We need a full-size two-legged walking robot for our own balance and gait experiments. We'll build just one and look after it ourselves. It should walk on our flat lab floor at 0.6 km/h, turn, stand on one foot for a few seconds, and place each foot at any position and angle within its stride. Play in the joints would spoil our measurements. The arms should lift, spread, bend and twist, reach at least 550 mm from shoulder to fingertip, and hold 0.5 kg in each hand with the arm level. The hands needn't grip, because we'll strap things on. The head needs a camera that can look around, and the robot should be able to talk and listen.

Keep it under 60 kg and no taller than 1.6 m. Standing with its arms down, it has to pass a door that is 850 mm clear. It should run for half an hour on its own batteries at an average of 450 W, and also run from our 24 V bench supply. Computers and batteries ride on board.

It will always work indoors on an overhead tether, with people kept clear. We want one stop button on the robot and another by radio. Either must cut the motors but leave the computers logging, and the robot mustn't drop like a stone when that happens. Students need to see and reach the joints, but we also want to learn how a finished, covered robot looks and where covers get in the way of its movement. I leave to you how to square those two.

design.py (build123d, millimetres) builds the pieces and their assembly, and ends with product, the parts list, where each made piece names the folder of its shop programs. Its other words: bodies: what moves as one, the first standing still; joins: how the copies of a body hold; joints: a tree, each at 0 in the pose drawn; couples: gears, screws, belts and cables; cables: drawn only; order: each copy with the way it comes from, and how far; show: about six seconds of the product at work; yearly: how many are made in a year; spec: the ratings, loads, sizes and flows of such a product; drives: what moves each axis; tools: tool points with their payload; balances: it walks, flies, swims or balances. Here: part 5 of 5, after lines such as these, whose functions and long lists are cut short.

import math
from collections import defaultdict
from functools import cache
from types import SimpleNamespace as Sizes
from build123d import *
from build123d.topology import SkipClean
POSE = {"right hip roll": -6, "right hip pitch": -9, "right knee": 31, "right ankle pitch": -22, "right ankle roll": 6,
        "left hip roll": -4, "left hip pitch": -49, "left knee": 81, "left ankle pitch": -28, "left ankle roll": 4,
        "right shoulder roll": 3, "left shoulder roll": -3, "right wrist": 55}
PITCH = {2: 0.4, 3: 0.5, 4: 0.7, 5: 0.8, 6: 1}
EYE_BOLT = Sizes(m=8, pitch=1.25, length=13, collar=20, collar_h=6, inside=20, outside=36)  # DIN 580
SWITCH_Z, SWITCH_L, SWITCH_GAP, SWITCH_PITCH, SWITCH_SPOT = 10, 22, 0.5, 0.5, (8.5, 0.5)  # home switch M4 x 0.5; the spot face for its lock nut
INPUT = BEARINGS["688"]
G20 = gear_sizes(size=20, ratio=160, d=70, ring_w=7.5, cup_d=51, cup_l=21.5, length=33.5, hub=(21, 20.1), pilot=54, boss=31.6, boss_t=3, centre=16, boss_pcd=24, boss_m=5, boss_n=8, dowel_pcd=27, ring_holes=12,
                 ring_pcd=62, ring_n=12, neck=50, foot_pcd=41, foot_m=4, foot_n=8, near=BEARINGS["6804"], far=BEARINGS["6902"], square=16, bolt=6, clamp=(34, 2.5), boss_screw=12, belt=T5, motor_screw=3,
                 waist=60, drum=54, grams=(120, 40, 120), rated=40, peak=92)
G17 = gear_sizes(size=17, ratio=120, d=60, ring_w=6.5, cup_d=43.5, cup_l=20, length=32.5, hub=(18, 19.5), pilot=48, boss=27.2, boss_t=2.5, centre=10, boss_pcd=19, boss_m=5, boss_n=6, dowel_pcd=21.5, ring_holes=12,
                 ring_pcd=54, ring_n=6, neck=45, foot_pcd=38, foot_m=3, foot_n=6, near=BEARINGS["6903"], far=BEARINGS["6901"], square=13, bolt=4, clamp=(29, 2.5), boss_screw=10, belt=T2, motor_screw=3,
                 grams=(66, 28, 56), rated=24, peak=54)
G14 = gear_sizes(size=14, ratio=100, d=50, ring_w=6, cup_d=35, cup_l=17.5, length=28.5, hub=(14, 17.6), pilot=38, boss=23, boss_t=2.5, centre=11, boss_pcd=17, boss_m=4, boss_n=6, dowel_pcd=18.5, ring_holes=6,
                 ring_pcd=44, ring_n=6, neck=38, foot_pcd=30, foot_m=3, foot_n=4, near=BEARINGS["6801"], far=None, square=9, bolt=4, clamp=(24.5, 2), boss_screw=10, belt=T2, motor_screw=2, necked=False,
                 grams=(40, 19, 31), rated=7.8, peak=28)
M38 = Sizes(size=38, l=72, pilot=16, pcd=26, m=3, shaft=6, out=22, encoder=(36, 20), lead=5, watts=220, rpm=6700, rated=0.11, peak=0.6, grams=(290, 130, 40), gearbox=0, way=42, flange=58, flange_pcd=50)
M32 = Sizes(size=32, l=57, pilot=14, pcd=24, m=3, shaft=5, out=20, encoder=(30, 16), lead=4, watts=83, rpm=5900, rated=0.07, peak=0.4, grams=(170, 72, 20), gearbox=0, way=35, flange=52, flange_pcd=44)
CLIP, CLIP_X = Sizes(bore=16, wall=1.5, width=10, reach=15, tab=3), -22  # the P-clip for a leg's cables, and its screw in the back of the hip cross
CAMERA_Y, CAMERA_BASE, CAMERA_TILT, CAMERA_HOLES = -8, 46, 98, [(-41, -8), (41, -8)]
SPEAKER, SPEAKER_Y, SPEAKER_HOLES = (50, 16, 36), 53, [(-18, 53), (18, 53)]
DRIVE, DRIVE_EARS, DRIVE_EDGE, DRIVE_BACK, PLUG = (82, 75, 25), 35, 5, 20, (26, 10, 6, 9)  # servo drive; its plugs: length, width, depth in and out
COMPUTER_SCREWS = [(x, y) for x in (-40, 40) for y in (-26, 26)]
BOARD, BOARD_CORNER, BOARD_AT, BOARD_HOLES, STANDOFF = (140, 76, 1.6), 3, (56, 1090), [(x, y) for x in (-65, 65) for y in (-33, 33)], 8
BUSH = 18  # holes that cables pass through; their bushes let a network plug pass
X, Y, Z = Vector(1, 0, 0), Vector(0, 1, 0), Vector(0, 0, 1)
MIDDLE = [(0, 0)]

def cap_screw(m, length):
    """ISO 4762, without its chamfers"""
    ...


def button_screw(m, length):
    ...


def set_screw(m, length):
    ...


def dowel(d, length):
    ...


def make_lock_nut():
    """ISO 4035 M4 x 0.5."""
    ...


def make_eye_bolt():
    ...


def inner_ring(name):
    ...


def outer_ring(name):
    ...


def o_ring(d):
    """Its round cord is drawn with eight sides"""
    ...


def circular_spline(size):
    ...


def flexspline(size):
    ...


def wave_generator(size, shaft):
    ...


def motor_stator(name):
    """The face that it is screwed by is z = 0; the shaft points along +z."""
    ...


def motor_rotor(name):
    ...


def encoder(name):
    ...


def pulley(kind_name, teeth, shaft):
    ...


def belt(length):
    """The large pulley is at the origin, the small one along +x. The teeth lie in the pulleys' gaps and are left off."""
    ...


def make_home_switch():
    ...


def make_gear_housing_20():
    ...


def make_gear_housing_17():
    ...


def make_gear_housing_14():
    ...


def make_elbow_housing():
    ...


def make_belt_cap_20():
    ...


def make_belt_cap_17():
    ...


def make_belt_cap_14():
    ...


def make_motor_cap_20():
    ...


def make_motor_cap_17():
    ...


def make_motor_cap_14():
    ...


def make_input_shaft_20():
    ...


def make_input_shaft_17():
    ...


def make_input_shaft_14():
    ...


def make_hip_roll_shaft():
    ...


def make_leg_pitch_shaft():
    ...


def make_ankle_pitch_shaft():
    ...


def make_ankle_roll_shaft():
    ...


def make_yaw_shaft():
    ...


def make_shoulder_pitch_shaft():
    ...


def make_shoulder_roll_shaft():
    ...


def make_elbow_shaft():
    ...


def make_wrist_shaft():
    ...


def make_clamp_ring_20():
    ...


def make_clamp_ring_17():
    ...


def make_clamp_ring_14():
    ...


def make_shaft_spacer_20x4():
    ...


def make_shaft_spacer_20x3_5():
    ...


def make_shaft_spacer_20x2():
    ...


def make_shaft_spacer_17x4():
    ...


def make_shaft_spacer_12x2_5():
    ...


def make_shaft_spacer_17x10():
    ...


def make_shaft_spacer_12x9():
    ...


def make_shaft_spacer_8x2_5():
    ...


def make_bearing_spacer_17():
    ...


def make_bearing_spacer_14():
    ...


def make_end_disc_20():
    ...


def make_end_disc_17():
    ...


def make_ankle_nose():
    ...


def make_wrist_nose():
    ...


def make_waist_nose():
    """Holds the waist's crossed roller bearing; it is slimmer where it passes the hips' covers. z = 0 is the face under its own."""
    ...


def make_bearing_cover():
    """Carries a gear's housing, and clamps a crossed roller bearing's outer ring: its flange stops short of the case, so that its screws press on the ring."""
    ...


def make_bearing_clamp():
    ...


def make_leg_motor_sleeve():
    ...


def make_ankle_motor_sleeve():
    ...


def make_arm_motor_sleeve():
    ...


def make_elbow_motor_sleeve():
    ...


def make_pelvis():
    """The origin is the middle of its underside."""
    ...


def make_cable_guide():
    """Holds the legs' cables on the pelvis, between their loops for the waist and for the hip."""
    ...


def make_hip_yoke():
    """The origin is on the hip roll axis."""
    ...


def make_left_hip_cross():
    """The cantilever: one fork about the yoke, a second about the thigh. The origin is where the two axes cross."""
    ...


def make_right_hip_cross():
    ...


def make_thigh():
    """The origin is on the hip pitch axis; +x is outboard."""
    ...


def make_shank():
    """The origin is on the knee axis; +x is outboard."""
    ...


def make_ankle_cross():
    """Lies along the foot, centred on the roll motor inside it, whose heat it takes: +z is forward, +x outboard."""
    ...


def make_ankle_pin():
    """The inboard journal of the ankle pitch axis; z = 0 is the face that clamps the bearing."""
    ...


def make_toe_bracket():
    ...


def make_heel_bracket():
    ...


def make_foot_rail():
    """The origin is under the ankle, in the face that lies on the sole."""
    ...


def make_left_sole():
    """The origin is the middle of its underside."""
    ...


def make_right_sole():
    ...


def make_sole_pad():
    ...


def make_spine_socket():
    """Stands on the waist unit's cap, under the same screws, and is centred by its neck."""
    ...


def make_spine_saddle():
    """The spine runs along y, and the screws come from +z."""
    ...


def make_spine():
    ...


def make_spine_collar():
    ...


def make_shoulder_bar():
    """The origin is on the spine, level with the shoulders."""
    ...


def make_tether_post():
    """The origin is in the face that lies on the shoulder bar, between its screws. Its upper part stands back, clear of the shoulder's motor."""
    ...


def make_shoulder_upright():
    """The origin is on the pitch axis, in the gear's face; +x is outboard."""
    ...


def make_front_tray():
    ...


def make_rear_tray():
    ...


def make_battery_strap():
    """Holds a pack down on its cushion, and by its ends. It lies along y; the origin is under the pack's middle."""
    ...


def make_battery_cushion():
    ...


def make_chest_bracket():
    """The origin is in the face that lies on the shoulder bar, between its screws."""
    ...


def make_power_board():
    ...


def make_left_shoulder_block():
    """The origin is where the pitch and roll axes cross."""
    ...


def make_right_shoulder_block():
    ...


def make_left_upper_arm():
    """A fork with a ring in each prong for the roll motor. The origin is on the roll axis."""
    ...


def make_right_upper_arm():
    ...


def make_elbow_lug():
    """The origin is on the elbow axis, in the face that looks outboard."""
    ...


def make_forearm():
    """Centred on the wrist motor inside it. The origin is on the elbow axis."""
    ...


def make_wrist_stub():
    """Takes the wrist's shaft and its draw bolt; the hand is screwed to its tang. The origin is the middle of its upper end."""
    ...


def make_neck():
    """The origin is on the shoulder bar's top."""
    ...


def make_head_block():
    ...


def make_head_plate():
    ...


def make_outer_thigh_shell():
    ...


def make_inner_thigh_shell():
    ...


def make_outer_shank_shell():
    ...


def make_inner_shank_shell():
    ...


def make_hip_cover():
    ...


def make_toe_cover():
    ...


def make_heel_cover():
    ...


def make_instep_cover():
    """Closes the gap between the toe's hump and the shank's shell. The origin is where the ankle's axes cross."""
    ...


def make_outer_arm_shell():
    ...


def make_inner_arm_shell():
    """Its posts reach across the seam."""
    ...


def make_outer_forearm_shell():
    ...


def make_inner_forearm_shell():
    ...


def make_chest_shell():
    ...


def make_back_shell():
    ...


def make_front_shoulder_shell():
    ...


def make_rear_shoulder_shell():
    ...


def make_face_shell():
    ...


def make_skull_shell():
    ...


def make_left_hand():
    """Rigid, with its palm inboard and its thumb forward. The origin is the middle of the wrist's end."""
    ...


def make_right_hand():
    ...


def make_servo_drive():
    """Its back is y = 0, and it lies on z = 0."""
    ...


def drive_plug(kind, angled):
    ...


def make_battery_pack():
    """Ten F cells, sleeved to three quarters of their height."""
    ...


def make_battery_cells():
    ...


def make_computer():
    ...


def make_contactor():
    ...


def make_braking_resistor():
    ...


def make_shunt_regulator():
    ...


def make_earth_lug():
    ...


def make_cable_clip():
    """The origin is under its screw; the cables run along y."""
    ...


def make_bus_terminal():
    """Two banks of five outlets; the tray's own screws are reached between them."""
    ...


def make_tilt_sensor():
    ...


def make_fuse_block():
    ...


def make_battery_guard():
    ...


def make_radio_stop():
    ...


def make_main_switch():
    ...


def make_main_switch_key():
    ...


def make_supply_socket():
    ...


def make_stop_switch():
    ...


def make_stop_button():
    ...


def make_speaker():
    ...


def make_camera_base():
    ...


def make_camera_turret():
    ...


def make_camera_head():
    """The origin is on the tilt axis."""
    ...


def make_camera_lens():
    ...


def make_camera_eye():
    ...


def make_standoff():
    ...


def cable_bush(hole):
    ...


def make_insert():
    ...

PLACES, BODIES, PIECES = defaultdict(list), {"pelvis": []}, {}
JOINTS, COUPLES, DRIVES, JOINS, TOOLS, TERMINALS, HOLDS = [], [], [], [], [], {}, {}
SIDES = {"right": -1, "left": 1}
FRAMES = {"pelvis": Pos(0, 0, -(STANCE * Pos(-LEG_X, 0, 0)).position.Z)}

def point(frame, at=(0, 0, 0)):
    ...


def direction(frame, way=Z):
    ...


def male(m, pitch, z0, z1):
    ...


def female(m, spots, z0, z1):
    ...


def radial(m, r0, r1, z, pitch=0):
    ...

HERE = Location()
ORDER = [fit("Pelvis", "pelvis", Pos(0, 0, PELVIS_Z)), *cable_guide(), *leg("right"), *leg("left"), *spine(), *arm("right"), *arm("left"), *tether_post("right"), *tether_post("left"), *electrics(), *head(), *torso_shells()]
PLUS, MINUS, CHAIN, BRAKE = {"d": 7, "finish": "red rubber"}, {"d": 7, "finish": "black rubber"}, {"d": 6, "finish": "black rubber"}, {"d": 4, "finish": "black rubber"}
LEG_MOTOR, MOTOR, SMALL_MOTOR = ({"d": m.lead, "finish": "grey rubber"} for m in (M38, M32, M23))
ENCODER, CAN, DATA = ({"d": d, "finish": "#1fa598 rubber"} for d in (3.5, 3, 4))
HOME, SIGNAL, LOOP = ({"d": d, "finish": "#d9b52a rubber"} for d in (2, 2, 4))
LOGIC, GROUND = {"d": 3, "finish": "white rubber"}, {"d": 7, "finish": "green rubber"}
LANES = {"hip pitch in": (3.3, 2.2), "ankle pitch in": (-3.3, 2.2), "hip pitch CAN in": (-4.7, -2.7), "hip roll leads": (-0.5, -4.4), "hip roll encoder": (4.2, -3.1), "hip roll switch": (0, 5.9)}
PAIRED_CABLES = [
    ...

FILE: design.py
    (HOME, "elbow home", "elbow switch", {"trunk": [(171, -69, 1072), (207, -40, 1127), (223, -33, 1145), (256, -17, 1177)], "shoulder": [(262, -22, 1131), (293, -3, 1111), (312, 6, 1103)], "upper arm": [(324, -32, 982)]}),
    (MOTOR, "shoulder roll motor", "shoulder roll leads", {"trunk": [(167, -106, 1086), (199, -69, 1112), (214, -23, 1173), (218, -8, 1170)], "shoulder": [(310, -11, 1175), (311, -14, 1173)], "upper arm": [(310, 0, 1049)]}),
    (ENCODER, "shoulder roll feedback", "shoulder roll encoder", {"trunk": [(96, -67, 1083), (179, -98, 1073), (189, -78, 1129), (207, -27, 1164)], "shoulder": [(261, 5, 1169), (268, -34, 1170)], "upper arm": [(254, -45, 1142), (253, -40, 1104)]}),
    (HOME, "shoulder roll home", "shoulder roll switch", {"trunk": [(141, -113, 1083), (180, -92, 1097), (208, -39, 1132)], "shoulder": [(261, -19, 1169), (254, -38, 1129), (265, -61, 1120)], "upper arm": [(315, -50, 1080)]}),
    (CHAIN, "rear bus 5", "hip pitch in", {"trunk": [(68, 110, 931), (63, 126, 925), (38, 132, 906)], "trunk bush": [(20, 60, 899)], "pelvis guide": [], "yoke": [(48, 38, 591), (118, 70, 661)], "hip clip": [(26, 12, 600)], "thigh": [(112, 27, 611), (116, 30, 613), (198, 51, 526), (207, 29, 472), (192, 14, 451), (185, 14, 444), (176, 21, 433)]}),
    (CHAIN, "hip pitch out", "knee in", {}),
    (CHAIN, "rear bus 4", "ankle pitch in", {"trunk": [(58, 141, 942), (12, 156, 913)], "trunk bush": [(12, 68, 897), (10, 59, 897)], "pelvis": [(7, 43, 785)], "pelvis guide": [], "yoke": [(47, 50, 575), (107, 72, 676)], "hip clip": [(27, 34, 588), (34, 31, 583)], "thigh": [(112, 34, 605), (143, 32, 578), (120, 48, 512)], "shank": [(108, -26, 346), (152, -23, 319)]}),
    (CHAIN, "ankle pitch in back", "ankle roll in back", {}),
    (CHAIN, "front bus 2", "hip roll in", {"trunk": [(41, -126, 913), (56, -136, 973)]}),
    (CHAIN, "front bus 1", "hip yaw in", {"trunk": [(26, -128, 922), (28, -141, 965)]}),
    (CHAIN, "hip yaw out", "elbow in", {"trunk": [(43, -143, 1000), (76, -139, 987)]}),
    (CHAIN, "rear bus 3", "wrist in", {"trunk": [(50, 98, 914), (142, 86, 987), (153, 46, 1053)]}),
    (CAN, "hip yaw CAN out", "hip roll CAN in", {"trunk": [(41, -137, 962)]}),
    (CAN, "hip roll CAN out", "hip pitch CAN in", {"trunk": [(86, -127, 939), (92, -84, 929), (91, 90, 906), (64, 100, 905), (23, 113, 893)], "trunk bush": [(8, 68, 893)], "pelvis": [(6, 53, 793), (8, 62, 779)], "pelvis guide": [], "yoke": [(42, 45, 600), (73, 49, 647)], "hip clip": [(12, 34, 622), (11, 5, 614)], "thigh": [(103, 27, 601), (112, 26, 603), (146, 33, 588), (154, 38, 580), (213, 30, 511)]}),
    (CAN, "hip pitch CAN out", "knee CAN in", {}),
    (CAN, "knee CAN out", "ankle pitch CAN in", {"thigh": [(170, -19, 412), (168, -28, 393), (156, -35, 381)], "shank": [(135, -30, 312), (139, -28, 310)]}),
    (CAN, "ankle pitch CAN in back", "ankle roll CAN in back", {}),
    (CAN, "shoulder roll CAN out", "elbow CAN in", {"trunk": [(76, -94, 1066), (72, -123, 1015)]}),
]
SINGLE_CABLES = [
    (MOTOR, "waist motor", "waist leads", {"trunk": [(-51, -134, 1024), (-111, -37, 1003), (-71, 10, 979), (0, -13, 935)]}),
    (ENCODER, "waist feedback", "waist encoder", {"trunk": [(-64, -117, 906), (-114, -51, 907)]}),
    (HOME, "waist home", "waist switch", {"trunk": [(-38, -123, 942), (-118, -73, 907), (-34, 28, 907), (-16, 71, 830)]}),
    (MOTOR, "right shoulder pitch motor", "right shoulder pitch leads", {"trunk": [(-96, -27, 985), (-65, -16, 1141)]}),
    (ENCODER, "right shoulder pitch feedback", "right shoulder pitch encoder", {"trunk": [(-104, -98, 1016), (-99, -107, 1035)]}),
    (HOME, "right shoulder pitch home", "right shoulder pitch switch", {"trunk": [(-195, 5, 1045)]}),
    (CHAIN, "right wrist out", "right shoulder pitch in", {"trunk": [(-141, 10, 977)]}),
    (CHAIN, "right shoulder pitch out", "right shoulder roll in", {"trunk": [(-98, -112, 995)]}),
    (CAN, "right computer CAN right", "right hip yaw CAN in", {"trunk": [(-120, -9, 986), (-109, -124, 963)]}),
    (CAN, "left computer CAN right", "right wrist CAN in", {"trunk": [(135, 83, 986), (26, 110, 1028), (-119, 101, 1055)]}),
    (CAN, "right wrist CAN out", "right shoulder pitch CAN in", {"trunk": [(-126, 56, 1035)]}),
    (CAN, "right shoulder pitch CAN out", "right shoulder roll CAN in", {"trunk": [(-137, -34, 1000)]}),
    (MOTOR, "left shoulder pitch motor", "left shoulder pitch leads", {"trunk": [(115, -28, 992), (74, -23, 1020), (51, -24, 1100), (62, -18, 1139)]}),
    (ENCODER, "left shoulder pitch feedback", "left shoulder pitch encoder", {"trunk": [(131, -27, 992), (104, -20, 1005), (41, -22, 1075), (26, -25, 1104)]}),
    (HOME, "left shoulder pitch home", "left shoulder pitch switch", {"trunk": [(192, 52, 1073)]}),
    (CHAIN, "left wrist out", "left shoulder pitch in", {"trunk": [(137, 11, 977)]}),
    (CHAIN, "left shoulder pitch out", "left shoulder roll in", {"trunk": [(128, -92, 982), (147, -128, 1079)]}),
    (CAN, "right computer CAN left", "left hip yaw CAN in", {"trunk": [(-145, 36, 977), (-139, -18, 967), (-112, -127, 982)]}),
    (CAN, "left computer CAN left", "left wrist CAN in", {"trunk": [(140, 98, 1009)]}),
    (CAN, "left wrist CAN out", "left shoulder pitch CAN in", {"trunk": [(164, 58, 1029)]}),
    (CAN, "left shoulder pitch CAN out", "left shoulder roll CAN in", {"trunk": [(168, -102, 1022)]}),
    (CHAIN, "left hip roll out", "waist in", {"trunk": [(28, -147, 990)]}),
    (CAN, "left elbow CAN out", "waist CAN in", {"trunk": [(46, -133, 961)]}),
    (PLUS, "front pack plus", "contactor line", {}),
    (PLUS, "contactor load", "right front bus 5", {"trunk": [(-63, -105, 928)]}),
    (PLUS, "rear pack plus", "front pack minus", {"trunk": [(111, 20, 923), (108, -53, 923)]}),
    (MINUS, "rear pack minus", "main switch in", {"trunk": [(-19, 180, 919), (-8, 183, 829)]}),
    (MINUS, "main switch out", "right rear bus 1", {"trunk": [(-1, 179, 798), (-18, 137, 891)]}),
    (PLUS, "right front bus 4", "right rear bus 2", {"trunk": [(-99, -96, 871), (-106, 4, 866), (-94, 94, 903), (-66, 103, 918)]}),
    (MINUS, "left front bus 4", "left rear bus 2", {"trunk": [(101, -102, 923), (133, -6, 918), (90, 104, 924)]}),
    (BRAKE, "contactor brake", "resistor in", {"trunk": [(-82, -139, 1012), (-58, -151, 914), (-17, -149, 780)]}),
    (BRAKE, "resistor out", "left front bus 3", {"trunk": [(127, -98, 803)]}),
    (PLUS, "front pack tap", "fuse in", {"trunk": [(-87, -167, 931), (-125, -168, 902)]}),
    (BRAKE, "fuse socket", "socket plus", {"trunk": [(-99, -159, 761), (-128, -60, 772), (-128, 70, 772), (-85, 168, 760), (-35, 160, 768)]}),
    (BRAKE, "socket charger minus", "main switch battery side", {}),
    (BRAKE, "socket bench minus", "main switch load side", {}),
    (CHAIN, "left rear bus 1", "shunt rail", {"trunk": [(52, 111, 918), (103, 75, 843), (91, 67, 822)]}),
    (LOGIC, "fuse logic", "guard in", {"trunk": [(-58, -163, 776), (-36, -164, 775)]}),
    (LOGIC, "right front bus 3", "guard minus", {"trunk": [(-29, -152, 882), (-42, -167, 807)]}),
    (LOGIC, "guard out", "board supply", {"trunk": [(16, -129, 1002)]}),
    (LOGIC, "board coil", "contactor coil", {"trunk": [(-22, -63, 1048)]}),
    (LOOP, "board stop", "stop switch", {"trunk": [(-39, -57, 1145), (-53, 5, 1144), (-149, 54, 1100)]}),
    (LOOP, "board radio", "radio stop", {"trunk": [(-36, -44, 1179)]}),
    (SIGNAL, "board watchdog", "right computer output", {"trunk": [(-90, 32, 1116)]}),
    (LOGIC, "board computers right", "right computer supply", {"trunk": [(-12, -61, 1035), (-102, -36, 1013), (-104, -29, 1009)]}),
    (LOGIC, "board computers left", "left computer supply", {"trunk": [(125, -42, 997)]}),
    (SIGNAL, "board sensors", "sensor supply", {}),
    (LOGIC, "sensor data", "right computer serial", {"trunk": [(-141, 70, 1036)]}),
    (LOGIC, "board camera", "camera supply", {"trunk": [(55, -73, 1092), (104, -30, 987), (96, -22, 992), (84, -18, 1005), (34, -4, 1006)]}),
    (DATA, "left computer network", "camera network", {"trunk": [(117, -7, 970), (6, 4, 1021), (0, -3, 1162)]}),
    (DATA, "right computer link", "left computer link", {"trunk": [(-138, 125, 1009), (45, 129, 977), (127, 136, 982)]}),
    (SIGNAL, "camera audio plus", "speaker plus", {}),
    (SIGNAL, "camera audio minus", "speaker minus", {}),
    (GROUND, "left front bus 5", "frame ground", {"trunk": [(108, -131, 856), (99, -144, 847), (12, -158, 894), (8, -157, 944), (46, -154, 985), (80, -120, 942)]}),
]


def cable(kind, start, end, way, side=""):
    """Each stop is a link, a place on it and, in a plug or a hold, the way that the cable has to take there."""
    hand, stops = SIDES.get(side, 1), [(*TERMINALS[f"{side} {start}".strip()], Z)]
    for name, points in way.items():
        link = name if name in BODIES else f"{side} {name}"
        if link in HOLDS:
            link, hold = HOLDS[link]
            stops.append((link, hold.location * Pos(hand * LANES[end][0], LANES[end][1]), Z))
        stops += [(link, Pos(hand * x, y, z), None) for x, y, z in points]
    stops.append((*TERMINALS[f"{side} {end}".strip()], -Z))
    places = [FRAMES[link] * place for link, place, along in stops]
    chords = [b.position - a.position for a, b in zip(places, places[1:])]
    free = [None, *((a / a.length ** 2 + b / b.length ** 2).normalized() for a, b in zip(chords, chords[1:])), None]
    return {**kind, "through": [[link, point(place), direction(HERE, smooth) if along is None else direction(place, along)] for (link, _, along), place, smooth in zip(stops, places, free)]}


CABLES = [*(cable(*row, side) for side in SIDES for row in PAIRED_CABLES), *(cable(*row) for row in SINGLE_CABLES)]


# ================================================================ Materials and bought units
FRAME, BLUE = {"material": "aluminium 7075-T6", "finish": "aluminium"}, {"material": "PA12", "finish": "#0b4aa2 paint"}
SHAFT_STEEL, SHEET_ALLOY = {"material": "alloy steel 42CrMo4", "finish": "steel"}, {"material": "aluminium 5052-H32", "finish": "aluminium"}
SPECIAL = {"Spine": {"material": "aluminium 6061-T6", "finish": "#2a5cf0 anodised aluminium"}, "Ankle cross": dict(FRAME, finish="#1f7a2e anodised aluminium"),
           **{f"{side} sole": dict(FRAME, finish="#55545f anodised aluminium") for side in ("Left", "Right")},
           "Sole pad": {"material": "rubber NR", "finish": "light grey rubber"}, "Power board": {"material": "FR4", "finish": "green plastic"}, "Ankle pin": SHAFT_STEEL,
           "Battery cushion": {"material": "rubber NR", "finish": "black rubber"}, "Bearing cover": FRAME, "Wrist stub": dict(FRAME, finish="#0b4aa2 anodised aluminium"),
           **{f"{half} shell": dict(BLUE, inside="black paint") for half in ("Face", "Skull")},
           **{piece: dict(FRAME, threads=radial(4, g.waist / 2 - SWITCH_SPOT[1], g.floor_d / 2, SWITCH_Z, SWITCH_PITCH))
              for piece, g in (("Gear housing 20", G20), ("Gear housing 17", G17), ("Gear housing 14", G14), ("Elbow housing", G14))}}
CAMERA, PACK = "network camera with microphone and pan and tilt servo motors, 12 V 8 W", "NiMH battery pack 12 V 13 Ah with 80 A fuse and thermal cut-out"
STOP, MAIN = "latching emergency stop switch 24 V 3 A, two break contacts", "battery isolator switch 24 V 100 A with key"
PIECES.update({
    "Home switch": {"bought": "inductive proximity switch M4x0.5, 24 V, range 1 mm", "finish": "stainless steel", "material": "stainless steel 304", "grams": 2, "threads": male(4, SWITCH_PITCH, SWITCH_L, 0)},
    "Lock nut": {"bought": f"ISO4035 M4x{SWITCH_PITCH}"},
    "Eye bolt": {"bought": "lifting eye bolt DIN 580 M8", "finish": "zinc steel", "material": "steel", "grams": 55, "threads": male(EYE_BOLT.m, EYE_BOLT.pitch, 0, -EYE_BOLT.length)},
    f"Cable bush {BUSH}": {"bought": f"push-in cable bush for a hole of {BUSH}", "finish": "black plastic", "material": "PA6"},
    "Servo drive": {"bought": "digital servo drive 24 V 12 A, 24 A peak, with current-time limit, CANopen and a switched 120 ohm terminator", "finish": "#a9a99c plastic", "material": "ABS", "grams": 150,
                    "threads": [{"male": False, "d": 4, "pitch": PITCH[4], "from": [x, 0, DRIVE[2] / 2], "to": [x, 9, DRIVE[2] / 2]} for x in (-DRIVE_BACK, DRIVE_BACK)]},
    **{f"{form} {kind} plug": {"bought": f"keyed and latching terminal plug {amps} A, {form.lower()}", "finish": "orange plastic", "material": "PA6", "grams": grams}
       for form in ("Straight", "Angled") for kind, amps, grams in (("power", 24, 7), ("signal", 4, 4))},
    "Battery pack": {"bought": PACK, "finish": "#1678b4 plastic", "material": "PVC", "grams": 1950},
    "Battery cells": {"bought": PACK, "finish": "#d8c23a plastic", "material": "PVC", "grams": 600},
    "Computer": {"bought": "PC/104 computer with CAN, two Ethernet ports, serial port, digital output and wireless card, in a case 116 x 106 x 62, 24 V 15 W, wide-range input", "finish": "dark grey paint", "material": "aluminium 6061-T6", "grams": 750,
                 "threads": female(4, COMPUTER_SCREWS, 0, 9)},
    "Contactor": {"bought": "DC changeover contactor 100 A, coil 24 V 4 W", "finish": "#b8b49c plastic", "material": "PBT-GF30", "grams": 210},
    "Braking resistor": {"bought": "aluminium-clad resistor 0.47 ohm 50 W", "finish": "brass", "material": "aluminium 6061-T6", "grams": 32},
    "Shunt regulator": {"bought": "shunt regulator with its own load resistor, set to 30 V, 10 A, 300 W for 2 s and 20 W for good", "finish": "black paint", "material": "aluminium 6061-T6", "grams": 140},
    "Fuse block": {"bought": "fuse block 32 V with a stud for 10 mm2 and two blade fuses, 30 A and 5 A", "finish": "black plastic", "material": "PA6", "grams": 35},
    "Battery guard": {"bought": "low-voltage cut-off 24 V 10 A, off under 20 V and on over 23 V", "finish": "yellow plastic", "material": "ABS", "grams": 30},
    "Earth lug": {"bought": "tubular cable lug 10 mm2, M5", "finish": "zinc steel", "material": "copper", "grams": 5},
    "Cable clip": {"bought": f"P-clip for a bundle of {CLIP.bore}, M4", "finish": "black plastic", "material": "PA6", "grams": 2},
    "Radio stop": {"bought": "radio emergency stop receiver 24 V 2 W, with a stop and a start contact", "finish": "yellow plastic", "material": "ABS", "grams": 50},
    "Bus terminal": {"bought": "distribution terminal 24 V 100 A, two poles, with 20 A fuses in its drive outlets", "finish": "black plastic", "material": "PA6", "grams": 75},
    "Tilt sensor": {"bought": "inertial sensor 5 V 0.4 W", "finish": "orange plastic", "material": "ABS", "grams": 45},
    "Stop switch": {"bought": STOP, "finish": "yellow plastic", "material": "PC", "grams": 50}, "Stop button": {"bought": STOP, "finish": "red plastic", "material": "PC", "grams": 8},
    "Main switch": {"bought": MAIN, "finish": "black plastic", "material": "PA6", "grams": 45}, "Main switch key": {"bought": MAIN, "finish": "red plastic", "material": "PA6", "grams": 3},
    "Supply socket": {"bought": "keyed and shrouded supply socket 24 V 30 A, three poles", "finish": "black plastic", "material": "PA6", "grams": 25},
    "Speaker": {"bought": "speaker 8 ohm 2 W", "finish": "black plastic", "material": "ABS", "grams": 60, "threads": female(4, [(x, 0) for x, y in SPEAKER_HOLES], 0, 8)},
    "Camera base": {"bought": CAMERA, "finish": "grey plastic", "material": "ABS", "grams": 300, "threads": female(4, [(x, 0) for x, y in CAMERA_HOLES], 0, 8)},
    "Camera turret": {"bought": CAMERA, "finish": "grey plastic", "material": "ABS", "grams": 110}, "Camera head": {"bought": CAMERA, "finish": "white plastic", "material": "ABS", "grams": 150},

    "Camera lens": {"bought": CAMERA, "finish": "black plastic", "material": "glass", "grams": 15}, "Camera eye": {"bought": CAMERA, "finish": "black plastic", "material": "glass", "grams": 1},
    "Standoff": {"bought": "hexagon spacer M3x8, male and female", "finish": "brass", "material": "brass C360",
                 "threads": [*female(3, MIDDLE, STANDOFF, STANDOFF - 6), *male(3, PITCH[3], 0, -5)]},
    "Insert M4": {"bought": "INSERT M4x8"}})


def stock_of(piece):
    words = piece.lower().split()
    if piece in SPECIAL:
        return SPECIAL[piece]
    if {"shell", "cover", "hand"} & set(words):
        return BLUE
    if {"tray", "strap"} & set(words) or piece in ("Chest bracket", "Head plate", "Cable guide"):
        return SHEET_ALLOY
    if "disc" in words:
        return {"material": "brass C360", "finish": "brass"}
    return SHAFT_STEEL if {"shaft", "clamp"} & set(words) else FRAME


PIECES.update({piece: {"folder": piece.lower().replace(" ", "_").replace(".", "_"), **stock_of(piece)} for piece in PLACES if piece not in PIECES})


def posture(seconds, **angles):
    return {"move": {name.replace("_", " "): angle - POSE.get(name.replace("_", " "), 0) for name, angle in angles.items()}, "seconds": seconds}


def stride(seconds, right, left, lean, **others):
    """Both legs as (hip, knee), with the soles kept level."""
    legs = {f"{side}_{joint}": angle for side, (hip, knee) in (("right", right), ("left", left))
            for joint, angle in (("hip_pitch", hip), ("knee", knee), ("ankle_pitch", -hip - knee), ("hip_roll", lean), ("ankle_roll", -lean))}
    return posture(seconds, **legs, **others)


SHOW = [stride(1, (-2, 26), (-27, 28), 0, right_shoulder_pitch=-18, left_shoulder_pitch=14, right_elbow=-25, left_elbow=-10),
        stride(1, (-46, 76), (-12, 32), 5, right_shoulder_pitch=0, left_shoulder_pitch=0, left_shoulder_roll=-8, right_shoulder_roll=8),
        stride(1, (-27, 28), (-2, 26), 0, right_shoulder_pitch=14, left_shoulder_pitch=-18, right_elbow=-10, left_elbow=-25),
        stride(1.2, (-16, 32), (-16, 32), 0, left_hip_yaw=10, right_hip_yaw=-10, waist=20, camera_pan=22, camera_tilt=15, right_shoulder_pitch=-65, right_shoulder_roll=25, right_elbow=-70, right_wrist=-35,
               left_shoulder_roll=-80, left_elbow=-20),
        posture(1.2, waist=-20, camera_pan=-22, camera_tilt=-15, left_shoulder_pitch=-65, left_shoulder_roll=-30, left_elbow=-70, left_wrist=-80, right_shoulder_pitch=-135, right_elbow=-30),
        {"move": {joint["name"]: 0 for joint in JOINTS if "range" in joint}, "seconds": 2}]


def copies(shape, piece):
    return [place * shape for place in PLACES[piece]]


if __name__ == "__main__":
    assembly = Compound(children=[
        *copies(make_pelvis(), "Pelvis"),  # Pelvis
        *copies(make_cable_guide(), "Cable guide"),  # Cable guide
        *copies(make_sole_pad(), "Sole pad"),  # Sole pad
        *copies(make_right_sole(), "Right sole"),  # Right sole
        *copies(make_left_sole(), "Left sole"),  # Left sole
        *copies(make_foot_rail(), "Foot rail"),  # Foot rail
        *copies(make_toe_bracket(), "Toe bracket"),  # Toe bracket
        *copies(make_ankle_cross(), "Ankle cross"),  # Ankle cross
        *copies(make_heel_bracket(), "Heel bracket"),  # Heel bracket
        *copies(make_ankle_nose(), "Ankle nose"),  # Ankle nose
        *copies(make_shaft_spacer_20x2(), "Shaft spacer 20x2"),  # Shaft spacer 20x2
        *copies(make_gear_housing_20(), "Gear housing 20"),  # Gear housing 20
        *copies(make_ankle_roll_shaft(), "Ankle roll shaft"),  # Ankle roll shaft
        *copies(make_clamp_ring_20(), "Clamp ring 20"),  # Clamp ring 20
        *copies(make_motor_cap_20(), "Motor cap 20"),  # Motor cap 20
        *copies(make_shank(), "Shank"),  # Shank
        *copies(make_ankle_pitch_shaft(), "Ankle pitch shaft"),  # Ankle pitch shaft
        *copies(make_ankle_pin(), "Ankle pin"),  # Ankle pin
        *copies(make_belt_cap_20(), "Belt cap 20"),  # Belt cap 20
        *copies(make_input_shaft_20(), "Input shaft 20"),  # Input shaft 20
        *copies(make_shaft_spacer_8x2_5(), "Shaft spacer 8x2.5"),  # Shaft spacer 8x2.5
        *copies(make_ankle_motor_sleeve(), "Ankle motor sleeve"),  # Ankle motor sleeve
        *copies(make_thigh(), "Thigh"),  # Thigh
        *copies(make_shaft_spacer_20x3_5(), "Shaft spacer 20x3.5"),  # Shaft spacer 20x3.5
        *copies(make_leg_pitch_shaft(), "Leg pitch shaft"),  # Leg pitch shaft
        *copies(make_end_disc_20(), "End disc 20"),  # End disc 20
        *copies(make_leg_motor_sleeve(), "Leg motor sleeve"),  # Leg motor sleeve
        *copies(make_right_hip_cross(), "Right hip cross"),  # Right hip cross
        *copies(make_hip_yoke(), "Hip yoke"),  # Hip yoke
        *copies(make_shaft_spacer_20x4(), "Shaft spacer 20x4"),  # Shaft spacer 20x4
        *copies(make_hip_roll_shaft(), "Hip roll shaft"),  # Hip roll shaft
        *copies(make_bearing_clamp(), "Bearing clamp"),  # Bearing clamp
        *copies(make_bearing_cover(), "Bearing cover"),  # Bearing cover
        *copies(make_gear_housing_17(), "Gear housing 17"),  # Gear housing 17
        *copies(make_yaw_shaft(), "Yaw shaft"),  # Yaw shaft
        *copies(make_clamp_ring_17(), "Clamp ring 17"),  # Clamp ring 17
        *copies(make_motor_cap_17(), "Motor cap 17"),  # Motor cap 17
        *copies(make_left_hip_cross(), "Left hip cross"),  # Left hip cross
        *copies(make_toe_cover(), "Toe cover"),  # Toe cover
        *copies(make_heel_cover(), "Heel cover"),  # Heel cover
        *copies(make_instep_cover(), "Instep cover"),  # Instep cover
        *copies(make_outer_shank_shell(), "Outer shank shell"),  # Outer shank shell
        *copies(make_inner_shank_shell(), "Inner shank shell"),  # Inner shank shell
        *copies(make_outer_thigh_shell(), "Outer thigh shell"),  # Outer thigh shell
        *copies(make_inner_thigh_shell(), "Inner thigh shell"),  # Inner thigh shell
        *copies(make_hip_cover(), "Hip cover"),  # Hip cover
        *copies(make_waist_nose(), "Waist nose"),  # Waist nose
        *copies(make_spine_socket(), "Spine socket"),  # Spine socket
        *copies(make_spine(), "Spine"),  # Spine
        *copies(make_spine_saddle(), "Spine saddle"),  # Spine saddle
        *copies(make_spine_collar(), "Spine collar"),  # Spine collar
        *copies(make_shoulder_bar(), "Shoulder bar"),  # Shoulder bar
        *copies(make_tether_post(), "Tether post"),  # Tether post
        *copies(make_wrist_stub(), "Wrist stub"),  # Wrist stub
        *copies(make_right_hand(), "Right hand"),  # Right hand
        *copies(make_elbow_lug(), "Elbow lug"),  # Elbow lug
        *copies(make_wrist_nose(), "Wrist nose"),  # Wrist nose
        *copies(make_shaft_spacer_12x2_5(), "Shaft spacer 12x2.5"),  # Shaft spacer 12x2.5
        *copies(make_bearing_spacer_14(), "Bearing spacer 14"),  # Bearing spacer 14
        *copies(make_shaft_spacer_12x9(), "Shaft spacer 12x9"),  # Shaft spacer 12x9
        *copies(make_gear_housing_14(), "Gear housing 14"),  # Gear housing 14
        *copies(make_wrist_shaft(), "Wrist shaft"),  # Wrist shaft
        *copies(make_clamp_ring_14(), "Clamp ring 14"),  # Clamp ring 14
        *copies(make_motor_cap_14(), "Motor cap 14"),  # Motor cap 14
        *copies(make_forearm(), "Forearm"),  # Forearm
        *copies(make_right_upper_arm(), "Right upper arm"),  # Right upper arm
        *copies(make_elbow_shaft(), "Elbow shaft"),  # Elbow shaft
        *copies(make_elbow_housing(), "Elbow housing"),  # Elbow housing
        *copies(make_elbow_motor_sleeve(), "Elbow motor sleeve"),  # Elbow motor sleeve
        *copies(make_belt_cap_14(), "Belt cap 14"),  # Belt cap 14
        *copies(make_input_shaft_14(), "Input shaft 14"),  # Input shaft 14
        *copies(make_arm_motor_sleeve(), "Arm motor sleeve"),  # Arm motor sleeve
        *copies(make_right_shoulder_block(), "Right shoulder block"),  # Right shoulder block
        *copies(make_shaft_spacer_17x4(), "Shaft spacer 17x4"),  # Shaft spacer 17x4
        *copies(make_shoulder_roll_shaft(), "Shoulder roll shaft"),  # Shoulder roll shaft
        *copies(make_end_disc_17(), "End disc 17"),  # End disc 17
        *copies(make_belt_cap_17(), "Belt cap 17"),  # Belt cap 17
        *copies(make_input_shaft_17(), "Input shaft 17"),  # Input shaft 17
        *copies(make_shoulder_upright(), "Shoulder upright"),  # Shoulder upright
        *copies(make_bearing_spacer_17(), "Bearing spacer 17"),  # Bearing spacer 17
        *copies(make_shaft_spacer_17x10(), "Shaft spacer 17x10"),  # Shaft spacer 17x10
        *copies(make_shoulder_pitch_shaft(), "Shoulder pitch shaft"),  # Shoulder pitch shaft
        *copies(make_left_hand(), "Left hand"),  # Left hand
        *copies(make_left_upper_arm(), "Left upper arm"),  # Left upper arm
        *copies(make_left_shoulder_block(), "Left shoulder block"),  # Left shoulder block
        *copies(make_outer_forearm_shell(), "Outer forearm shell"),  # Outer forearm shell
        *copies(make_inner_forearm_shell(), "Inner forearm shell"),  # Inner forearm shell
        *copies(make_outer_arm_shell(), "Outer arm shell"),  # Outer arm shell
        *copies(make_inner_arm_shell(), "Inner arm shell"),  # Inner arm shell
        *copies(make_front_tray(), "Front tray"),  # Front tray
        *copies(make_battery_cushion(), "Battery cushion"),  # Battery cushion
        *copies(make_battery_strap(), "Battery strap"),  # Battery strap
        *copies(make_power_board(), "Power board"),  # Power board
        *copies(make_rear_tray(), "Rear tray"),  # Rear tray
        *copies(make_chest_bracket(), "Chest bracket"),  # Chest bracket
        *copies(make_head_block(), "Head block"),  # Head block
        *copies(make_head_plate(), "Head plate"),  # Head plate
        *copies(make_face_shell(), "Face shell"),  # Face shell
        *copies(make_skull_shell(), "Skull shell"),  # Skull shell
        *copies(make_neck(), "Neck"),  # Neck
        *copies(make_chest_shell(), "Chest shell"),  # Chest shell
        *copies(make_front_shoulder_shell(), "Front shoulder shell"),  # Front shoulder shell
        *copies(make_back_shell(), "Back shell"),  # Back shell
        *copies(make_rear_shoulder_shell(), "Rear shoulder shell"),  # Rear shoulder shell
        *copies(drive_plug("power", angled=True), "Angled power plug"),  # Angled power plug
        *copies(drive_plug("signal", angled=True), "Angled signal plug"),  # Angled signal plug
        *copies(make_battery_cells(), "Battery cells"),  # Battery cells
        *copies(make_battery_guard(), "Battery guard"),  # Battery guard
        *copies(make_battery_pack(), "Battery pack"),  # Battery pack
        *copies(inner_ring("3010"), "Bearing 3010 inner ring"),  # Bearing 3010 inner ring
        *copies(outer_ring("3010"), "Bearing 3010 outer ring"),  # Bearing 3010 outer ring
        *copies(inner_ring("3804"), "Bearing 3804 inner ring"),  # Bearing 3804 inner ring
        *copies(outer_ring("3804"), "Bearing 3804 outer ring"),  # Bearing 3804 outer ring
        *copies(inner_ring("3902"), "Bearing 3902 inner ring"),  # Bearing 3902 inner ring
        *copies(outer_ring("3902"), "Bearing 3902 outer ring"),  # Bearing 3902 outer ring
        *copies(inner_ring("6801"), "Bearing 6801 inner ring"),  # Bearing 6801 inner ring
        *copies(outer_ring("6801"), "Bearing 6801 outer ring"),  # Bearing 6801 outer ring
        *copies(inner_ring("6804"), "Bearing 6804 inner ring"),  # Bearing 6804 inner ring
        *copies(outer_ring("6804"), "Bearing 6804 outer ring"),  # Bearing 6804 outer ring
        *copies(inner_ring("6805"), "Bearing 6805 inner ring"),  # Bearing 6805 inner ring
        *copies(outer_ring("6805"), "Bearing 6805 outer ring"),  # Bearing 6805 outer ring
        *copies(inner_ring("688"), "Bearing 688 inner ring"),  # Bearing 688 inner ring
        *copies(outer_ring("688"), "Bearing 688 outer ring"),  # Bearing 688 outer ring
        *copies(inner_ring("6901"), "Bearing 6901 inner ring"),  # Bearing 6901 inner ring
        *copies(outer_ring("6901"), "Bearing 6901 outer ring"),  # Bearing 6901 outer ring
        *copies(inner_ring("6902"), "Bearing 6902 inner ring"),  # Bearing 6902 inner ring
        *copies(outer_ring("6902"), "Bearing 6902 outer ring"),  # Bearing 6902 outer ring
        *copies(inner_ring("6903"), "Bearing 6903 inner ring"),  # Bearing 6903 inner ring
        *copies(outer_ring("6903"), "Bearing 6903 outer ring"),  # Bearing 6903 outer ring
        *copies(belt(245), "Belt T2.5 245"),  # Belt T2.5 245
        *copies(belt(290), "Belt T2.5 290"),  # Belt T2.5 290
        *copies(belt(295), "Belt T5 295"),  # Belt T5 295
        *copies(belt(355), "Belt T5 355"),  # Belt T5 355
        *copies(belt(375), "Belt T5 375"),  # Belt T5 375
        *copies(make_braking_resistor(), "Braking resistor"),  # Braking resistor
        *copies(make_bus_terminal(), "Bus terminal"),  # Bus terminal
        *copies(button_screw(4, 10), "Button screw M4x10"),  # Button screw M4x10
        *copies(cable_bush(BUSH), "Cable bush 18"),  # Cable bush 18
        *copies(make_cable_clip(), "Cable clip"),  # Cable clip
        *copies(make_camera_base(), "Camera base"),  # Camera base
        *copies(make_camera_eye(), "Camera eye"),  # Camera eye
        *copies(make_camera_head(), "Camera head"),  # Camera head
        *copies(make_camera_lens(), "Camera lens"),  # Camera lens
        *copies(make_camera_turret(), "Camera turret"),  # Camera turret
        *copies(cap_screw(2, 8), "Cap screw M2x8"),  # Cap screw M2x8
        *copies(cap_screw(3, 10), "Cap screw M3x10"),  # Cap screw M3x10
        *copies(cap_screw(3, 12), "Cap screw M3x12"),  # Cap screw M3x12
        *copies(cap_screw(3, 16), "Cap screw M3x16"),  # Cap screw M3x16
        *copies(cap_screw(3, 18), "Cap screw M3x18"),  # Cap screw M3x18
        *copies(cap_screw(3, 22), "Cap screw M3x22"),  # Cap screw M3x22
        *copies(cap_screw(3, 25), "Cap screw M3x25"),  # Cap screw M3x25
        *copies(cap_screw(3, 30), "Cap screw M3x30"),  # Cap screw M3x30
        *copies(cap_screw(3, 35), "Cap screw M3x35"),  # Cap screw M3x35
        *copies(cap_screw(3, 5), "Cap screw M3x5"),  # Cap screw M3x5
        *copies(cap_screw(3, 6), "Cap screw M3x6"),  # Cap screw M3x6
        *copies(cap_screw(3, 8), "Cap screw M3x8"),  # Cap screw M3x8
        *copies(cap_screw(4, 10), "Cap screw M4x10"),  # Cap screw M4x10
        *copies(cap_screw(4, 12), "Cap screw M4x12"),  # Cap screw M4x12
        *copies(cap_screw(4, 16), "Cap screw M4x16"),  # Cap screw M4x16
        *copies(cap_screw(4, 20), "Cap screw M4x20"),  # Cap screw M4x20
        *copies(cap_screw(4, 25), "Cap screw M4x25"),  # Cap screw M4x25
        *copies(cap_screw(4, 30), "Cap screw M4x30"),  # Cap screw M4x30
        *copies(cap_screw(4, 35), "Cap screw M4x35"),  # Cap screw M4x35
        *copies(cap_screw(4, 40), "Cap screw M4x40"),  # Cap screw M4x40
        *copies(cap_screw(4, 50), "Cap screw M4x50"),  # Cap screw M4x50
        *copies(cap_screw(4, 55), "Cap screw M4x55"),  # Cap screw M4x55
        *copies(cap_screw(4, 6), "Cap screw M4x6"),  # Cap screw M4x6
        *copies(cap_screw(5, 10), "Cap screw M5x10"),  # Cap screw M5x10
        *copies(cap_screw(5, 12), "Cap screw M5x12"),  # Cap screw M5x12
        *copies(cap_screw(5, 20), "Cap screw M5x20"),  # Cap screw M5x20
        *copies(cap_screw(5, 25), "Cap screw M5x25"),  # Cap screw M5x25
        *copies(cap_screw(5, 6), "Cap screw M5x6"),  # Cap screw M5x6
        *copies(cap_screw(6, 12), "Cap screw M6x12"),  # Cap screw M6x12
        *copies(cap_screw(6, 14), "Cap screw M6x14"),  # Cap screw M6x14
        *copies(cap_screw(6, 16), "Cap screw M6x16"),  # Cap screw M6x16
        *copies(cap_screw(6, 20), "Cap screw M6x20"),  # Cap screw M6x20
        *copies(cap_screw(6, 25), "Cap screw M6x25"),  # Cap screw M6x25
        *copies(cap_screw(6, 35), "Cap screw M6x35"),  # Cap screw M6x35
        *copies(circular_spline(14), "Circular spline 14"),  # Circular spline 14
        *copies(circular_spline(17), "Circular spline 17"),  # Circular spline 17
        *copies(circular_spline(20), "Circular spline 20"),  # Circular spline 20
        *copies(make_computer(), "Computer"),  # Computer
        *copies(make_contactor(), "Contactor"),  # Contactor
        *copies(dowel(3, 8), "Dowel 3x8"),  # Dowel 3x8
        *copies(dowel(4, 12), "Dowel 4x12"),  # Dowel 4x12
        *copies(dowel(4, 8), "Dowel 4x8"),  # Dowel 4x8
        *copies(make_earth_lug(), "Earth lug"),  # Earth lug
        *copies(encoder("23"), "Encoder 23"),  # Encoder 23
        *copies(encoder("32"), "Encoder 32"),  # Encoder 32
        *copies(encoder("32 geared"), "Encoder 32 geared"),  # Encoder 32 geared
        *copies(encoder("38"), "Encoder 38"),  # Encoder 38
        *copies(encoder("38 geared"), "Encoder 38 geared"),  # Encoder 38 geared
        *copies(make_eye_bolt(), "Eye bolt"),  # Eye bolt
        *copies(flexspline(14), "Flexspline 14"),  # Flexspline 14
        *copies(flexspline(17), "Flexspline 17"),  # Flexspline 17
        *copies(flexspline(20), "Flexspline 20"),  # Flexspline 20
        *copies(make_fuse_block(), "Fuse block"),  # Fuse block
        *copies(make_home_switch(), "Home switch"),  # Home switch
        *copies(make_insert(), "Insert M4"),  # Insert M4
        *copies(make_lock_nut(), "Lock nut"),  # Lock nut
        *copies(make_main_switch(), "Main switch"),  # Main switch
        *copies(make_main_switch_key(), "Main switch key"),  # Main switch key
        *copies(motor_rotor("23"), "Motor 23 rotor"),  # Motor 23 rotor
        *copies(motor_stator("23"), "Motor 23 stator"),  # Motor 23 stator
        *copies(motor_rotor("32 geared"), "Motor 32 geared rotor"),  # Motor 32 geared rotor
        *copies(motor_stator("32 geared"), "Motor 32 geared stator"),  # Motor 32 geared stator
        *copies(motor_rotor("32"), "Motor 32 rotor"),  # Motor 32 rotor
        *copies(motor_stator("32"), "Motor 32 stator"),  # Motor 32 stator
        *copies(motor_rotor("38 geared"), "Motor 38 geared rotor"),  # Motor 38 geared rotor
        *copies(motor_stator("38 geared"), "Motor 38 geared stator"),  # Motor 38 geared stator
        *copies(motor_rotor("38"), "Motor 38 rotor"),  # Motor 38 rotor
        *copies(motor_stator("38"), "Motor 38 stator"),  # Motor 38 stator
        *copies(o_ring(G14.pilot), "O-ring 14"),  # O-ring 14
        *copies(o_ring(G17.pilot), "O-ring 17"),  # O-ring 17
        *copies(o_ring(G20.pilot), "O-ring 20"),  # O-ring 20
        *copies(pulley("T2.5", 24, M32.shaft), "Pulley T2.5 24 teeth"),  # Pulley T2.5 24 teeth
        *copies(pulley("T2.5", 54, INPUT.d), "Pulley T2.5 54 teeth"),  # Pulley T2.5 54 teeth
        *copies(pulley("T5", 16, M38.shaft), "Pulley T5 16 teeth"),  # Pulley T5 16 teeth
        *copies(pulley("T5", 22, M38.shaft), "Pulley T5 22 teeth"),  # Pulley T5 22 teeth
        *copies(pulley("T5", 44, INPUT.d), "Pulley T5 44 teeth"),  # Pulley T5 44 teeth
        *copies(make_radio_stop(), "Radio stop"),  # Radio stop
        *copies(make_servo_drive(), "Servo drive"),  # Servo drive
        *copies(set_screw(3, 5), "Set screw M3x5"),  # Set screw M3x5
        *copies(set_screw(4, 4), "Set screw M4x4"),  # Set screw M4x4
        *copies(set_screw(4, 6), "Set screw M4x6"),  # Set screw M4x6
        *copies(set_screw(5, 8), "Set screw M5x8"),  # Set screw M5x8
        *copies(make_shunt_regulator(), "Shunt regulator"),  # Shunt regulator
        *copies(make_speaker(), "Speaker"),  # Speaker
        *copies(make_standoff(), "Standoff"),  # Standoff
        *copies(make_stop_button(), "Stop button"),  # Stop button
        *copies(make_stop_switch(), "Stop switch"),  # Stop switch
        *copies(drive_plug("power", angled=False), "Straight power plug"),  # Straight power plug
        *copies(drive_plug("signal", angled=False), "Straight signal plug"),  # Straight signal plug
        *copies(make_supply_socket(), "Supply socket"),  # Supply socket
        *copies(make_tilt_sensor(), "Tilt sensor"),  # Tilt sensor
        *copies(wave_generator(14, 3), "Wave generator 14 bore 3"),  # Wave generator 14 bore 3
        *copies(wave_generator(14, 8), "Wave generator 14 bore 8"),  # Wave generator 14 bore 8
        *copies(wave_generator(17, 5), "Wave generator 17 bore 5"),  # Wave generator 17 bore 5
        *copies(wave_generator(17, 8), "Wave generator 17 bore 8"),  # Wave generator 17 bore 8
        *copies(wave_generator(20, 6), "Wave generator 20 bore 6"),  # Wave generator 20 bore 6
        *copies(wave_generator(20, 8), "Wave generator 20 bore 8"),  # Wave generator 20 bore 8
    ])

product = {"name": "Rh-1 humanoid research robot", "yearly": 1, "pieces": PIECES, "bodies": BODIES, "joins": JOINS, "joints": JOINTS, "couples": COUPLES, "drives": DRIVES,
           "tools": TOOLS, "balances": True, "cables": CABLES, "order": ORDER, "show": SHOW,
           "spec": {"grams": 52000, "volts": 24, "watts": 450, "run_hours": 0.5}}
